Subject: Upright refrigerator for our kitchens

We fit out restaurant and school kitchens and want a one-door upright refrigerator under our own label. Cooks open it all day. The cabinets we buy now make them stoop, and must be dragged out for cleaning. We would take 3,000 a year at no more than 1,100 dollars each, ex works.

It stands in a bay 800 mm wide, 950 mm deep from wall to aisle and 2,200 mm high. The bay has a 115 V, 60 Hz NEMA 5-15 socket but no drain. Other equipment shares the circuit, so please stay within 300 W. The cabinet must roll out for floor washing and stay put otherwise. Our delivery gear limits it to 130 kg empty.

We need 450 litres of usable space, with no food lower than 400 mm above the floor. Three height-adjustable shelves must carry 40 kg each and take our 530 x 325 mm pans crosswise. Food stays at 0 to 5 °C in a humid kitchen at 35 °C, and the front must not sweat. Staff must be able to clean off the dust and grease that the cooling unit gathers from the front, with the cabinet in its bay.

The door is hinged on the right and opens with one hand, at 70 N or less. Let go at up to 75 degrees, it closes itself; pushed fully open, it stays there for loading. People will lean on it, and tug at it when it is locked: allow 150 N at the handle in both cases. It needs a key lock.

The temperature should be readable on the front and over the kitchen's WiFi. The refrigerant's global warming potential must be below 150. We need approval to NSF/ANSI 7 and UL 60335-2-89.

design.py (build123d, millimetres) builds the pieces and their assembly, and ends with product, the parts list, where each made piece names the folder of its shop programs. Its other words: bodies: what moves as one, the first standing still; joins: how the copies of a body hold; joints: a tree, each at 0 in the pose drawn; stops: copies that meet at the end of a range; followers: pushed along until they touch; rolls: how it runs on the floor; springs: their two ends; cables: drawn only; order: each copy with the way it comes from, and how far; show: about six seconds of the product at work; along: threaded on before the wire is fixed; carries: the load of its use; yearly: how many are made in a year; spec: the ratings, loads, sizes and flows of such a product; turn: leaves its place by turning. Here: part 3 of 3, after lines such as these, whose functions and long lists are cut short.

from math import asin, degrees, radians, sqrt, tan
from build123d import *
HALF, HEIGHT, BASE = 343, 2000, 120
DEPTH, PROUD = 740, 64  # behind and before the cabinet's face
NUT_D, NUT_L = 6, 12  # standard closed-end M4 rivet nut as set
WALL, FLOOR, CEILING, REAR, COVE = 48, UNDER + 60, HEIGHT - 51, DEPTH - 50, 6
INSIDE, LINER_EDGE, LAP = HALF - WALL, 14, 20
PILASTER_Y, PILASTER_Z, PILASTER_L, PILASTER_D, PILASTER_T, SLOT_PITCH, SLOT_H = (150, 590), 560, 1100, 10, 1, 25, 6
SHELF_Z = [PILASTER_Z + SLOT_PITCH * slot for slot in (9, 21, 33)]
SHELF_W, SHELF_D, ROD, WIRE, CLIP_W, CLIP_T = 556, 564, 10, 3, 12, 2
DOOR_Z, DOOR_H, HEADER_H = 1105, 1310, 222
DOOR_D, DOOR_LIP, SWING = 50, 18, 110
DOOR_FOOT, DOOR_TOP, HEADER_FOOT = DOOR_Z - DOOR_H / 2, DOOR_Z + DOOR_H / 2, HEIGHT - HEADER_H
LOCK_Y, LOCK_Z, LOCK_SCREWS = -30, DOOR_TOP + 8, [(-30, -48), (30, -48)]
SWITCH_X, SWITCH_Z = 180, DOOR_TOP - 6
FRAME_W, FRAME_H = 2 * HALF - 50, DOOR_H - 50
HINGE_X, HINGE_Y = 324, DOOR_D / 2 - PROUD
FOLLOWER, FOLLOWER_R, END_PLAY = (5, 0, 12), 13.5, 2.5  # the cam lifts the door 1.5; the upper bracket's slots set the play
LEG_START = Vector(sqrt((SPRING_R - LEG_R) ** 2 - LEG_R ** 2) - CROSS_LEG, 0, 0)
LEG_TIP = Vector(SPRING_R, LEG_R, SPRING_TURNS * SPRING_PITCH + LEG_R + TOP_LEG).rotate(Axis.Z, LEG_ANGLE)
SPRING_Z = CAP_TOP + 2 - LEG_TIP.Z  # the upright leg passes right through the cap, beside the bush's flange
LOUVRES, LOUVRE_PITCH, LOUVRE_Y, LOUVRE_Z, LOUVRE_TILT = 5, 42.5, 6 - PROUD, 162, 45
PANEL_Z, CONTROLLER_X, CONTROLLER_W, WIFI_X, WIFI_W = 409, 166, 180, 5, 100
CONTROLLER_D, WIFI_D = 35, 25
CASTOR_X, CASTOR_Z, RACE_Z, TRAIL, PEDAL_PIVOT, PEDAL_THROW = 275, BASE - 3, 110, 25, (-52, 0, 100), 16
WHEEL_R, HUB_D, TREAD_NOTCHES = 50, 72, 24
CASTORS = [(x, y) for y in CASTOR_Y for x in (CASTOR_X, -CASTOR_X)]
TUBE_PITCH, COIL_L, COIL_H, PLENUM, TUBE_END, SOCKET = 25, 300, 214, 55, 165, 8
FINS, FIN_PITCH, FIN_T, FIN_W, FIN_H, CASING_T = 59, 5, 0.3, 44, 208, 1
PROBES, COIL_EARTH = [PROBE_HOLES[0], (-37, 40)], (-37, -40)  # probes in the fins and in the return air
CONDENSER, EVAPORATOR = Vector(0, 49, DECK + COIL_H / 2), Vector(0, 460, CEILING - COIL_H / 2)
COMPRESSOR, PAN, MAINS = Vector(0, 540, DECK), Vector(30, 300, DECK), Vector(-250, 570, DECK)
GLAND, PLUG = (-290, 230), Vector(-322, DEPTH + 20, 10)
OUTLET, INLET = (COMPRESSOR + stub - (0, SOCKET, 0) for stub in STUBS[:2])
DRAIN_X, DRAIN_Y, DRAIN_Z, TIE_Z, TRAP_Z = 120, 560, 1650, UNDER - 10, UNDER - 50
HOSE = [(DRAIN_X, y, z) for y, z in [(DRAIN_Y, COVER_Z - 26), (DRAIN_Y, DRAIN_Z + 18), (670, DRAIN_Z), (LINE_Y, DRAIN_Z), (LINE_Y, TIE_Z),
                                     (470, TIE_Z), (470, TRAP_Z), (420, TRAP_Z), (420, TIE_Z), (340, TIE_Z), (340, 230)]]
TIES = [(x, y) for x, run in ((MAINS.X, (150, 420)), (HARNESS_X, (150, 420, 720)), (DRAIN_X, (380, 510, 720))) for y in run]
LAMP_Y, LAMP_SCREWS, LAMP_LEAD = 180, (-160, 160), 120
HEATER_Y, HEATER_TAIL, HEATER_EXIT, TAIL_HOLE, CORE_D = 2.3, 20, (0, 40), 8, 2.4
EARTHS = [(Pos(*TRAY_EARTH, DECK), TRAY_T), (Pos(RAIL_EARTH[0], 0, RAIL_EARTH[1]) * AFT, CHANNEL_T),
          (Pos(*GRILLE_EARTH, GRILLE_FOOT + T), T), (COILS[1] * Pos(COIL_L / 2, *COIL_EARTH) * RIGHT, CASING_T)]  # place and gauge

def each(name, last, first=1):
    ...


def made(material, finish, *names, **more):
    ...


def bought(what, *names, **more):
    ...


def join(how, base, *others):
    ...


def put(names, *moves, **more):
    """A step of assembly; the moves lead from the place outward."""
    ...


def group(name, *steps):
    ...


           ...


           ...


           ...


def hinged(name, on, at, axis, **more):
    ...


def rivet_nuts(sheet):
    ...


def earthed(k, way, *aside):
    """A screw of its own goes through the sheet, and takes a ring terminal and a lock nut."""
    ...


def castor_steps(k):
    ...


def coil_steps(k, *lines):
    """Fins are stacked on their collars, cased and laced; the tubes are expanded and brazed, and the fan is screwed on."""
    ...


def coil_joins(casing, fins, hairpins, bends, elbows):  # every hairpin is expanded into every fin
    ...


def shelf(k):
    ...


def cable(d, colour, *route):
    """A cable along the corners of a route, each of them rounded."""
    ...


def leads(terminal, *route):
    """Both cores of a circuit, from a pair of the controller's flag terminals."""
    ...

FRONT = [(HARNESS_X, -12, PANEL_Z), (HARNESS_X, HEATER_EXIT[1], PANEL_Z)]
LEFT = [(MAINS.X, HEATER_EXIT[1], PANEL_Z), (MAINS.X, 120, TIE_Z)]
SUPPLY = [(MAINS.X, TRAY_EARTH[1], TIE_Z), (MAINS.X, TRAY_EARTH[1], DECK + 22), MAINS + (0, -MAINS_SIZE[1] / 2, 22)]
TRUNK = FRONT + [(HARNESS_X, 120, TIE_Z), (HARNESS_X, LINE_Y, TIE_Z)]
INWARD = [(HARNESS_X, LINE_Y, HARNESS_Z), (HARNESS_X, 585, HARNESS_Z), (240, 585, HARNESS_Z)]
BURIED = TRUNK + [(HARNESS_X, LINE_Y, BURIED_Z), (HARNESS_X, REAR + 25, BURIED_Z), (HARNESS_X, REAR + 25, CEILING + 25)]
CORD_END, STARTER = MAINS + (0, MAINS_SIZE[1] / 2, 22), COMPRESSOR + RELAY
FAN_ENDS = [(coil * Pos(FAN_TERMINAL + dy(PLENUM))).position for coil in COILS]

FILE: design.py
CIRCUITS = [  # WiFi's serial lines and its 5 V, condenser fan, compressor, heater, supply, evaporator fan, lamp, door switch, probes
    [(WIFI_X + 10, -18, PANEL_Z), (WIFI_X + 10, WIFI_D - PROUD, PANEL_Z)],
    [(WIFI_X, -12, PANEL_Z), (WIFI_X, WIFI_D - PROUD, PANEL_Z)],
    FRONT + [(FAN_ENDS[0].X + 38, FAN_ENDS[0].Y, PANEL_Z), FAN_ENDS[0] + dx(38), FAN_ENDS[0]],
    FRONT + LEFT + [(MAINS.X, STARTER.Y, TIE_Z), (MAINS.X, STARTER.Y, STARTER.Z), STARTER],
    FRONT + [(*HEATER_EXIT, PANEL_Z), (*HEATER_EXIT, DOOR_Z - FRAME_H / 2), (0, HEATER_Y + HEATER_TAIL, DOOR_Z - FRAME_H / 2)],
    FRONT + LEFT + SUPPLY,
    TRUNK + INWARD + [FAN_ENDS[1] + dx(168), FAN_ENDS[1]],
    BURIED + [(LAMP_LEAD, LAMP_Y, CEILING + z) for z in (25, -8)],
    BURIED + [(SWITCH_X, y, z) for y, z in ((14, CEILING + 25), (32, SWITCH_Z), (25, SWITCH_Z))],
    *[TRUNK + INWARD + [EVAPORATOR + (x, -y, -z) for x in (240, COIL_L / 2 + 6)] for y, z in PROBES]]

LUGS = [[(place * Pos(x, 0, z)).position for x, z in ((25, 12), (5, 1))] for place, _ in EARTHS]
BONDS = [  # from the earth bar to compressor, tray, cabinet, grille and liner; the closer spring bonds the door
    SUPPLY[:0:-1] + [STARTER - (60, 0, 15), STARTER - dz(15)], SUPPLY[:0:-1] + LUGS[0], (LEFT + SUPPLY)[::-1] + LUGS[1],
    (FRONT + LEFT + SUPPLY)[::-1] + [(LUGS[2][0].X, -12, PANEL_Z)] + LUGS[2],
    (LEFT + SUPPLY)[::-1] + TRUNK[1:] + INWARD + [LUGS[3][0] + dx(78)] + LUGS[3]]

NUT_HOSTS = [sheet for sheet, n in (("Top", 3), ("Bottom", 6), ("Back", 8), ("Left liner side", 8), ("Right liner side", 8), ("Liner", 10),
                                    ("Door shell", 2), ("Sill", 2), ("Evaporator cover", 4)) for _ in range(n)]
COIL_PIECES = [[*map(each, names, (1, FINS, 8, 7)), ends] for *names, ends in (
    ("Coil casing", "Condenser fin", "Hairpin", "Return bend", each("Coil elbow", 2)),
    ("Evaporator casing", "Evaporator fin", "Evaporator hairpin", "Evaporator bend", ["Evaporator elbow-1", "Suction riser-1"]))]
BREAKERS, RETAINERS, GASKETS = (each(f"{name} stile", 2) + each(f"{name} rail", 2) for name in ("Breaker", "Retainer", "Gasket"))
MAGNETS = each("Long magnet", 2) + each("Short magnet", 2)
CASTOR = "swivel plate castor 100 mm, 150 kg, the front pair with tread brake"
FAN = "axial fan 172 x 51, 115 V 25 W, thermally protected"
COMPRESSOR_UNIT = "hermetic R290 compressor 1/6 hp, 115 V 190 W, with start relay, overload protector and sleeved mounts"
CONTROLLER = "panel refrigeration controller 115 V 3 W, with LED display, sealed relays and insulated flag terminals"
STEEL = "stainless steel"

product = {
    "name": "Single-door reach-in refrigerator",
    "yearly": 3000,
    "pieces": {
        **made("stainless steel 430", STEEL, "Right side", "Left side", "Transom", "Sill", "Header", "Door shell",
               "Cheek", "Grille post", "Top rail", "Bottom rail", "Louvre"),
        **made("stainless steel 304", STEEL, "Liner", "Right liner side", "Left liner side", "Liner brow", "Door pan",
               "Evaporator cover", "Pilaster", "Shelf clip"),
        **made("galvanised steel DX51D", "zinc steel", "Bottom", "Channel", "Cross rail", "Machine tray",
               "Tray rib", "Rear guard", "Pipe cover", "Coil casing"),
        **made("galvanised steel DX51D", "black paint", "Baffle"),
        **made("mild steel S235", "zinc steel", "Upper bracket", "Lower bracket", "Keeper"),
        **made("structural steel S355", "zinc steel", "Upper pin", "Lower pin", "Stop pin",
               "Cam follower", "Backing plate", "Door plate", "Closer plate", "Closer cap"),
        **made("alloy steel 42CrMo4", "zinc steel", "Door stop"),
        **made("mild steel S235", "white paint", "Shelf frame", "Shelf bar", "Shelf wire", "Shelf lug"),
        **made("spring steel", "zinc steel", "Closer spring"),
        **made("copper", "copper", "Hairpin", set=True), **made("copper", "black paint", "Evaporator hairpin", set=True),
        **made("copper", "copper", "Return bend", "Coil elbow", "Liquid line", "Suction line", "Capillary"),
        **made("copper", "black paint", "Evaporator bend", "Evaporator elbow", "Suction riser", "Feed tube", "Discharge line"),
        **made("aluminium 3003-H14", "aluminium", "Top", "Back", "Condenser fin", "Drip tray", "Spout"),
        **made("aluminium 3003-H14", "black paint", "Evaporator fin"), **made("aluminium 5052-H32", "black paint", "Evaporator casing"),
        **made("foam", "#e6e0c8 plastic", "Cabinet foam", "Transom foam", "Door foam"),  # rigid polyurethane of 40 kg/m3
        **made("foam", "black rubber", "Line sleeve"),
        **made("PVC", "light grey plastic", "Breaker stile", "Breaker rail", "Retainer stile", "Retainer rail"),
        **made("TPE", "dark grey plastic", "Gasket stile", "Gasket rail"),
        **made("ABS", "black plastic", "Handle", "Sheath"), **made("ABS V0", "black plastic", "Terminal cover"),
        **made("PP", "black plastic", "Condensate pan"),
        **made("acetal (POM)", "white plastic", "Bush", "Hold-open cam"),
        **bought("TAPPING 4.2x9.5", *[f"{name} screw" for name in (
            "Rear guard", "Baffle", "Tray", "Condenser", "Terminal", "Line clip")], finish=STEEL),
        **bought("TAPPING 4.2x13", "Boss screw", finish=STEEL),
        **bought("RIVET 3x1.6", "Sill rivet", "Back rivet", "Top rivet"),  # sealed blind rivets
        **bought("knurled closed-end rivet nut M4", "Rivet nut", finish=STEEL, material=STEEL,
                 threads=[{"male": False, "d": 4, "pitch": 0.7, "from": dz(-3), "to": dz(1 - NUT_L)}]),
        # machine screws and bolts without a lock nut carry a locking patch
        **bought("ISO7045 M4x10", *[f"{name} screw" for name in (
            "Header", "Cheek", "Pipe cover", "Lock", "Pilaster", "Evaporator", "Cover", "Lamp", "Earth", "Drip tray")], finish=STEEL),
        **bought("ISO4017 M6x10", "Base bolt"), **bought("ISO4017 M6x12", "Upper bolt"), **bought("ISO4017 M6x14", "Lower bolt"),
        **bought("CLINCH M6", "Base nut", "Rail nut"), **bought("CLINCH M4", "Fan nut", "Ledge nut"),
        **bought("ISO4017 M4x8", "Header bolt", "Top rail screw", "Bottom rail screw", finish=STEEL),
        **bought("ISO4017 M4x60", "Fan screw", finish=STEEL),
        **bought("ISO10642 M5x12", "Stop screw", finish="zinc steel"), **bought("ISO7380 M4x8", "Cam screw", "Cap screw", finish=STEEL),
        **bought("spring pin ISO 8752 5x10", "Stop dowel", finish="zinc steel", material="spring steel"),
        **bought("ISO4017 M8x20", "Castor bolt"), **bought("ISO7040 M8", "Castor nut"),
        **bought("STUD M6x35", "Mount stud"), **bought("ISO7040 M6", "Mount nut"), **bought("ISO10511 M4", "Earth nut", finish=STEEL),
        **bought("large washer 6.4 x 18 x 1.6", "Mount washer", finish="zinc steel"),
        **bought("tinned toothed ring terminal M4", "Earth terminal", finish="tin", material="copper"),
        **bought("GLAND M16", "Gland"), **bought("ISO4035 M16x1.5", "Gland nut"),
        **bought(CASTOR, "Castor plate", "Castor fork", "Brake pedal", finish="zinc steel", material="steel"),
        **bought(CASTOR, "Castor hub", finish="#dcdce0 plastic", material="PA6"),
        **bought(CASTOR, "Castor tyre", finish="#9c9ea6 plastic", material="polyurethane"),
        **bought("surface cam lock, quarter turn", "Lock body", "Lock plug", finish="chrome", material="zinc"),
        **bought("flexible magnet strip 9 x 3", "Long magnet", "Short magnet", finish="black plastic"),
        **bought(COMPRESSOR_UNIT, "Compressor", finish="black paint", material="steel", grams=8500),
        **bought(COMPRESSOR_UNIT, "Compressor mount", finish="black rubber", material="rubber"),
        **bought(FAN, "Fan", finish="black plastic", material="PBT-GF30", grams=600),
        **bought(FAN, "Fan rotor", finish="black plastic", material="PBT-GF30", grams=250),
        **bought("finger guard for a 172 mm fan", "Fan guard", finish="black plastic", material="PA6"),
        **bought("spun copper filter drier 19 x 100", "Drier", finish="copper", material="copper"),
        **bought("spun copper suction accumulator 25 x 100", "Accumulator", finish="copper", material="copper"),
        **bought("drain hose 9.5 x 14", "Drain hose", finish="white rubber", material="silicone"),  # corrugated against kinks
        **bought("rubber-lined P-clip 6", "Line clip", finish=STEEL, material=STEEL),
        **bought("butyl sealant, from the cartridge", "Port seal", "Capillary seal", finish="grey rubber", material="rubber"),
        **bought("spring hose clip 14", "Hose clip", finish=STEEL, material=STEEL),
        **bought("grommet for a 12 mm hole", "Grommet", finish="black rubber", material="rubber"),  # the foam seals round their wires
        **bought("grommet for a 20 mm hole", "Harness grommet", finish="black rubber", material="rubber"),
        **bought("cable tie on an adhesive mount 19 x 19", "Cable tie", finish="black plastic", material="PA6"),
        **bought("terminal box with a 10 A slow fuse in the live line and an earth bar", "Mains box",
                 finish="black plastic", material="PC V0", grams=150),
        **bought(CONTROLLER, "Controller", finish="#4c4c4e plastic", material="ABS V0", grams=250),
        **bought(CONTROLLER, "Display", finish="#9fdcf5 plastic", material="PC"),
        **bought(CONTROLLER, "Power lamp", finish="#e0404c plastic", material="PC"),
        **bought("panel WiFi module 2.4 GHz, 5 V 1 W", "WiFi module", finish="black plastic", material="ABS V0", grams=60),
        **bought("clip-in NTC probe 10k", "Probe", finish="black plastic", material="PP"),
        **bought("sealed LED lamp 115 V 5 W", "Lamp", finish="white plastic", material="PC", grams=120),
        **bought("sealed snap-in plunger door switch 250 V 5 A", "Door switch", "Switch plunger", finish="white plastic", material="PA6"),
        **bought("anti-sweat heater wire 115 V 20 W", "Anti-sweat wire", finish="white rubber", material="silicone"),
        **bought("moulded plug NEMA 5-15P", "Plug", finish="black plastic", material="PVC"),
    },
    "bodies": {
        "cabinet": [],
        "door": ["Door shell-1", "Door foam-1", "Handle-1", "Door pan-1", *RETAINERS, *GASKETS, *MAGNETS, "Door plate-1", "Closer plate-1",
                 "Closer cap-1", *each("Cap screw", 2), *each("Bush", 2), "Sheath-1", "Door stop-1", *each("Stop screw", 2),
                 *each("Stop dowel", 2), "Hold-open cam-1", *each("Cam screw", 2),
                 "Lock body-1", *each("Lock screw", 2), *rivet_nuts("Door shell")],
        "lock": ["Lock plug-1"], "plunger": ["Switch plunger-1"],
        "condenser fan": ["Fan rotor-1"], "evaporator fan": ["Fan rotor-2"],
        **{f"swivel {k}": [f"Castor fork-{k}"] for k in (1, 2, 3, 4)},
        **{f"wheel {k}": [f"Castor hub-{k}", f"Castor tyre-{k}"] for k in (1, 2, 3, 4)},
        **{f"brake {k}": [f"Brake pedal-{k}"] for k in (1, 2)},
    },
    "joins": [
        # TIG welds on the grille's frame, the pins and the spout; resistance welds on face, liner, louvres, ribs, follower and shelves
        # welds within a piece (shelf frames; polished corners of door and header) and the liner's silicone beads are left off
        *[[rail, side, "weld"] for rail in ("Transom-1", "Sill-1") for side in ("Right side-1", "Left side-1")],
        *[[bar, post, "weld"] for bar in ("Top rail-1", "Bottom rail-1", *each("Louvre", LOUVRES)) for post in each("Grille post", 2)],
        *join("weld", "Liner-1", "Right liner side-1", "Left liner side-1", "Liner brow-1"),
        *[[rod, frame, "weld"] for frame, *rods in map(shelf, range(3)) for rod in sum(rods, [])],  # and wires to bars
        *join("weld", "Lower bracket-1", "Lower pin-1", "Stop pin-1", "Cam follower-1"), ["Upper pin-1", "Upper bracket-1", "weld"],
        ["Spout-1", "Drip tray-1", "weld"], *join("weld", "Machine tray-1", *each("Tray rib", 2)),
        # no glue is used: the foam bonds to all that it rises against
        *join("glue", "Cabinet foam-1", "Right side-1", "Left side-1", "Back-1", "Top-1", "Bottom-1", "Liner-1", "Right liner side-1",
              "Left liner side-1", *BREAKERS[:3]),
        *join("glue", "Transom foam-1", "Transom-1", "Liner brow-1", BREAKERS[3], *each("Backing plate", 2)),
        *join("glue", "Door foam-1", "Door shell-1", "Door pan-1", "Door plate-1", "Closer plate-1", "Sheath-1", *RETAINERS),
        *join("snap", "Door shell-1", "Handle-1", *RETAINERS),
        *[[gasket, retainer, "snap"] for gasket, retainer in zip(GASKETS, RETAINERS)],
        *[[stile, rail, "weld"] for stile in GASKETS[:2] for rail in GASKETS[2:]],  # hot-plate welded mitres
        *[[f"Rivet nut-{k}", f"{sheet}-1", "crimp"] for k, sheet in enumerate(NUT_HOSTS, 1)],  # upset behind the sheet
        *[[f"Base nut-{k + 1}", ("Channel-1", "Channel-2", "Cheek-2", "Cheek-1")[k // 2], "press"] for k in range(8)],
        *join("press", "Coil casing-1", *each("Fan nut", 2)), *join("press", "Evaporator casing-1", *each("Fan nut", 4, 3)),
        *join("press", "Cross rail-1", *each("Rail nut", 2)), *join("press", "Machine tray-1", *each("Mount stud", 4), *each("Ledge nut", 2)),
        *[[dowel, plate, "press"] for dowel in each("Stop dowel", 2) for plate in ("Door stop-1", "Door plate-1")],
        *join("glue", "Cabinet foam-1", *each("Port seal", 2), "Capillary seal-1"),  # the sealant sticks to the wall and to its tube
        ["Port seal-1", "Suction line-1", "glue"], ["Capillary seal-1", "Capillary-1", "glue"],
        *[[f"Shelf clip-{k + 1}", f"Pilaster-{k // 3 + 1}", "rests"] for k in range(12)],  # hooked in two slots
        *[[f"Shelf frame-{k % 3 + 1}", f"Shelf clip-{k + 1}", "rests"] for k in range(12)],
        # every lap of the circuit is brazed; only the capillary's run along the suction line is soft-soldered
        *coil_joins(*COIL_PIECES[0]), *coil_joins(*COIL_PIECES[1]),
        *join("solder", "Liquid line-1", "Coil elbow-1", "Drier-1"), ["Discharge line-1", "Coil elbow-2", "solder"],
        ["Feed tube-1", "Evaporator elbow-1", "solder"], ["Accumulator-1", "Suction riser-1", "solder"],
        *join("solder", "Capillary-1", "Drier-1", "Feed tube-1", "Suction line-1"), ["Suction line-1", "Accumulator-1", "solder"],
        *join("solder", "Compressor-1", "Discharge line-1", "Suction line-1"),
        ["Line clip-1", "Liquid line-1", "clamp"], *join("clamp", "Discharge line-1", *each("Line clip", 3, 2)),
        ["Line sleeve-1", "Suction line-1", "glue"], ["Drain hose-1", "Spout-1", "press"], ["Hose clip-1", "Drain hose-1", "clamp"],
        *join("snap", "Top rail-1", "Controller-1", "WiFi module-1"), *join("snap", "Evaporator casing-1", *each("Probe", 2)),
        ["Door switch-1", "Transom-1", "snap"], *join("glue", "Bottom-1", *each("Cable tie", len(TIES))),
        # lenses and treads come fitted in their bought units
        *join("glue", "Controller-1", "Display-1", "Power lamp-1"), *[[f"Castor tyre-{k}", f"Castor hub-{k}", "glue"] for k in (1, 2, 3, 4)],
    ],
    "joints": [
        # the cam holds the door open; shut, the gasket's magnets hold it on the 430 face
        hinged("door", "cabinet", (HINGE_X, HINGE_Y, DOOR_FOOT), dz(1), type="turn-slide",
               range={"turn": [0, SWING], "slide": [0, END_PLAY]}, holds_by=["Hold-open cam-1", "Cam follower-1"]),
        hinged("lock", "door", (0, LOCK_Y, LOCK_Z), dy(-1), range=[0, 90], holds_by=["Lock plug-1", "Lock body-1"]),
        {"name": "plunger", "type": "slide", "on": "cabinet", "moves": "plunger", "at": (SWITCH_X, 0, SWITCH_Z), "axis": dy(-1), "range": [0, 8]},
        hinged("condenser fan", "cabinet", CONDENSER + dy(PLENUM + 25), dy(1)),
        hinged("evaporator fan", "cabinet", EVAPORATOR - dy(PLENUM + 25), dy(-1)),
        *[hinged(f"swivel {k}", "cabinet", (x, y, RACE_Z), dz(1)) for k, (x, y) in enumerate(CASTORS, 1)],
        *[hinged(f"wheel {k}", f"swivel {k}", (x - TRAIL, y, WHEEL_R), dy(1)) for k, (x, y) in enumerate(CASTORS, 1)],
        *[hinged(f"brake {k}", f"swivel {k}", Vector(x, y) + PEDAL_PIVOT, dy(-1), range=[0, PEDAL_THROW],
                 holds_by=[f"Brake pedal-{k}", f"Castor fork-{k}"]) for k, (x, y) in enumerate(CASTORS[:2], 1)],
    ],
    "followers": [{"joint": "door.slide", "between": ["Hold-open cam-1", "Cam follower-1"], "toward": -1},
                  {"joint": "plunger", "between": ["Switch plunger-1", "Door shell-1"], "toward": 1}],
    "stops": [{"joint": "door.turn", "at": SWING, "between": ["Door stop-1", "Stop pin-1"]},
              {"joint": "door.turn", "at": 0, "between": ["Gasket rail-1", "Sill-1"]},
              {"joint": "door.slide", "at": 0, "between": ["Bush-1", "Lower bracket-1"]},
              {"joint": "door.slide", "at": END_PLAY, "between": ["Bush-2", "Upper pin-1"]}],
    "springs": [{"copy": "Closer spring-1", "from": ["cabinet", LEG_START + (HINGE_X, HINGE_Y, SPRING_Z)],
                 "to": ["door", LEG_TIP + (HINGE_X, HINGE_Y, SPRING_Z)]}],
    "cables": [*[core for terminal, route in enumerate(CIRCUITS) for core in leads(terminal, *route)],
               *[cable(CORE_D, "green", *route) for route in BONDS],
               cable(9, "black", CORD_END, CORD_END + dy(30), *[(GLAND[0], DEPTH + y, GLAND[1]) for y in (-40, 50)],
                     PLUG + (50, 20, 60), PLUG + dx(55), PLUG + dx(35))],  # 3 m of three-core cord
    "rolls": {"along": dx(1), "wheels": [[f"wheel {k}", f"Castor tyre-{k}"] for k in (1, 2, 3, 4)]},
    "order": [
        put(["Transom-1", "Sill-1"]), put("Right side-1", dx(60)), put("Left side-1", dx(-60)),
        put("Bottom-1", dz(-40)), put(each("Sill rivet", 3), dy(-40)),
        put(each("Backing plate", 2), dy(20), dx(-60), dy(760)),  # the fixture's pegs hold them until the foam has set
        group("liner", put("Liner-1"), put("Liner brow-1", dy(-60)), put("Right liner side-1", dx(40)), put("Left liner side-1", dx(-40)),
              put(rivet_nuts("Left liner side"), dx(40), dy(-700)), put(rivet_nuts("Right liner side"), dx(-40), dy(-700)),
              put([*rivet_nuts("Liner")[:-2], "Grommet-2"], dz(-300), dy(-700)), put(rivet_nuts("Liner")[-2:], dy(-30), dz(-60), dy(-720)),
              *[put(strip, dy(-40)) for strip in BREAKERS], put("Anti-sweat wire-1", dy(-40))),
        put("@liner", dy(760)), put(["Grommet-1", *rivet_nuts("Bottom")], dz(-40)),
        put("Top-1", dz(40)), put(each("Top rivet", 3) + rivet_nuts("Top"), dz(30)),
        put("Back-1", dy(30)), put([*each("Back rivet", 14), *rivet_nuts("Back"), "Grommet-3"], dy(30)),
        put("Cabinet foam-1", in_place="poured"), put("Transom foam-1", in_place="poured"),
        put(rivet_nuts("Sill"), dz(20), dy(-40)), put(each("Cable tie", len(TIES)), dz(-30)),
        group("base", put(each("Channel", 2)), put(each("Base nut", 2), dy(20), dz(40)), put(each("Base nut", 4, 3), dy(-20), dz(40)),
              group("right cheek", put("Cheek-1"), put(each("Base nut", 8, 7), dy(20), dx(-130))), put("@right cheek", dx(130)),
              group("left cheek", put("Cheek-2"), put(each("Base nut", 6, 5), dy(20), dx(130))), put("@left cheek", dx(-130)),
              group("cross rail", put("Cross rail-1"), put([*each("Rail nut", 2), "Harness grommet-1"], dy(90)), *earthed(2, dy(90))),
              put("@cross rail", dy(-90)), put(each("Base bolt", 2) + each("Base bolt", 6, 5), dy(-40)), put(each("Base bolt", 4, 3), dy(40)),
              *[step for k in (1, 2, 3, 4) for step in castor_steps(k)]),
        put("@base", dz(-40)), put(each("Cheek screw", 3), dz(-40), dx(-100), dy(640)),
        put(each("Cheek screw", 6, 4), dz(-40), dx(100), dy(640)),
        group("liquid line", put("Liquid line-1"), put("Line clip-1", along="Liquid line-1")),
        group("condenser", *coil_steps(0, "@liquid line", "Drier-1")),
        group("hot line", put("Discharge line-1"), put(each("Line clip", 3, 2), along="Discharge line-1")),
        group("cooling unit", put("Machine tray-1"), put(each("Mount stud", 4), dz(-80)), put(each("Tray rib", 2), dz(-40)),
              put(each("Ledge nut", 2), dz(80)), *earthed(1, dz(60)), put("@condenser", dz(60)), put(each("Condenser screw", 4), dz(240)),
              put(["Compressor-1", *each("Compressor mount", 4)], dz(240)), put(each("Mount washer", 4), dz(220)), put(each("Mount nut", 4), dz(220)),
              put(["Condensate pan-1", "Mains box-1"], dz(240)), put(each("Boss screw", 4), dz(-60)),
              put("@hot line", dy(10), dz(240)), put(each("Line clip screw", 3), dz(240))),
        put("@cooling unit", dy(-760)), put(each("Tray screw", 2), dy(-50)),
        put(each("Baffle", 2), dy(-50)), put(each("Baffle screw", 4), dy(-50)),
        group("evaporator", *coil_steps(1, "Feed tube-1", "Accumulator-1"), put(each("Probe", 2), dx(100)), *earthed(4, dx(14), dy(120))),
        put("@evaporator", (0, -620, -560)), put(each("Evaporator screw", 4), dz(-300), dy(-600)),
        group("line set", put("Suction line-1"), put("Capillary-1", dx(30)), put("Line sleeve-1", along="Suction line-1")),
        put("@line set", dy(240)),  # brazed at the open rear of the machine room and inside the open cabinet
        *[put(seal, in_place="poured") for seal in (*each("Port seal", 2), "Capillary seal-1")],
        group("drip tray", put("Drip tray-1"), put("Spout-1", dz(-30))),
        group("cover", put("Evaporator cover-1"), put(rivet_nuts("Evaporator cover"), dz(-40)),
              put("@drip tray", dz(-40)), put(each("Drip tray screw", 4), dz(-60))),
        put("@cover", dy(-20), (0, -720, -720)), put(each("Cover screw", 2), dz(-300), dy(-400)),
        put(each("Cover screw", 4, 3), dy(-30), dz(-60), dy(-720)),
        put("Drain hose-1", in_place="threaded"), put("Hose clip-1", along="Drain hose-1"),
        put("Lamp-1", dz(-300), dy(-260)), put(each("Lamp screw", 2), dz(-300), dy(-260)),
        put(["Door switch-1", "Switch plunger-1"], dy(-60)),
        group("rear guard", put("Rear guard-1"), put("Gland-1", dy(30)), put("Gland nut-1", dy(-30))),
        put("@rear guard", dy(10), dz(-80), dy(60)), put(each("Rear guard screw", 6), dy(60)),
        put(each("Pipe cover", 2), dy(60)), put(each("Pipe cover screw", 8), dy(60)), put("Plug-1", dy(60)),

        *[step for k, s in ((1, 1), (2, -1)) for step in (
            put(each("Pilaster", 2 * k, 2 * k - 1), dx(40 * s), dy(-700)),
            put(each("Pilaster screw", 8 * k, 8 * k - 7), dx(40 * s), dy(-700)),
            *[put(each("Shelf clip", 6 * k, 6 * k - 5)[level::3], dx(40 * s), dy(-700),
                  turn={"at": (s * (PILASTER_D - PILASTER_T + CLIP_T - INSIDE), 0, z + 2 * CLIP_T), "axis": dy(-s), "angle": 88})
              for level, z in enumerate(SHELF_Z)])],

        *[step for frame, bars, wires, lugs in map(shelf, range(3)) for step in (
            group(frame, put(frame), put(bars, dz(30)), put(lugs, dz(-30)), put(wires, dz(30))), put(f"@{frame}", dz(7), dy(-720)))],
        group("lower hinge", put("Lower bracket-1"), put("Cam follower-1", dz(20)), put(["Lower pin-1", "Stop pin-1"], dz(20))),
        group("upper hinge", put("Upper bracket-1"), put("Upper pin-1", dz(-20))),
        group("door", put("Door shell-1"), put("Handle-1", dy(-50)), put(rivet_nuts("Door shell"), dz(30)),
              put("Door plate-1", dz(30), dx(-40), dy(60)), put("Closer plate-1", dz(-30), dx(-40), dy(60)),
              put(["Door stop-1", "Hold-open cam-1"], dz(-20)), put(each("Stop dowel", 2), dz(-20)),
              put([*each("Stop screw", 2), *each("Cam screw", 2)], dz(-20)), put("Bush-1", dz(-30)),
              put("Sheath-1", dz(-30), dx(-40), dy(60)),
              group("door pan", put("Door pan-1"),
                    *[put(strip, way, dy(30)) for strip, way in zip(RETAINERS, (dx(-10), dx(10), dz(-10), dz(10)))]),
              put("@door pan", dy(30)), put("Door foam-1", in_place="poured"),
              group("gasket", put(GASKETS[:2], dy(30)), put(MAGNETS[:2], dz(1300)),
                    group("gasket rails", put(GASKETS[2:], dy(30)), put(MAGNETS[2:], dx(680))), put("@gasket rails", dy(30))),
              put("@gasket", dy(30)),
              put(["Lock body-1", "Lock plug-1"], dz(40)), put(each("Lock screw", 2), dz(40)),
              put("Closer spring-1", dz(120)), put("Closer cap-1", dz(30)), put(each("Cap screw", 2), dz(30)), put("Bush-2", dz(30)),
              put("@lower hinge", dz(-20)),
              put("@upper hinge", dz(140))),  # then turned three quarters round to preload the spring, and held until bolted
        put("@door", dy(-100)), put(each("Lower bolt", 4), dy(-90)), put(each("Upper bolt", 4), dy(-90)),
        put("Keeper-1", dy(-80)), put(each("Upper bolt", 8, 5), dy(-90)),
        put("Header-1", dy(-100)), put(each("Header screw", 3), dz(30)), put(each("Header bolt", 2), dz(-8.5), dy(-40)),
        group("grille", put(each("Grille post", 2)), put(each("Louvre", LOUVRES), dy(-60)), put(["Top rail-1", "Bottom rail-1"], dy(-80)),
              put(["Controller-1", "Display-1", "Power lamp-1"], dy(-80)), put("WiFi module-1", dy(-40)), *earthed(3, dz(14), dy(80)),
              put("Terminal cover-1", dy(60)), put(each("Terminal screw", 2), dy(60))),
        put("@grille", dy(-140)), put(each("Bottom rail screw", 2), dz(-30), dy(-80)), put(each("Top rail screw", 2), dz(8.5), dy(-80)),
    ],
    "carries": [{"on": shelf(k)[2], "newtons": 400} for k in range(3)],
    "spec": {"size": [None, 838, HEIGHT], "volts": 115, "watts": 270, "hot": {"Anti-sweat wire-1": 45},
             "loads": [{"joint": "door.turn", "newtons": 150}, {"in": "Hairpin-1", "bar": 38}],
             "flows": [{"of": "R290 refrigerant", "bar": 20, "in": OUTLET + dy(20), "out": INLET + dy(20), "bore": 0.65},
                       {"of": "water", "bar": 0, "in": HOSE[0], "out": Vector(HOSE[-1]) + dz(10), "bore": 7}]},
    "show": [{"move": {"roll": 200}, "seconds": 1}, {"move": {"brake 1": PEDAL_THROW, "brake 2": PEDAL_THROW}, "seconds": 0.4},
             {"move": {"door.turn": SWING}, "light": True, "seconds": 1.6},
             {"move": {"condenser fan": 1080, "evaporator fan": 1080}, "light": True, "seconds": 1.4, "steady": True},
             {"move": {"door.turn": 0}, "seconds": 1.4}, {"move": {"lock": 90}, "seconds": 0.5}],
}
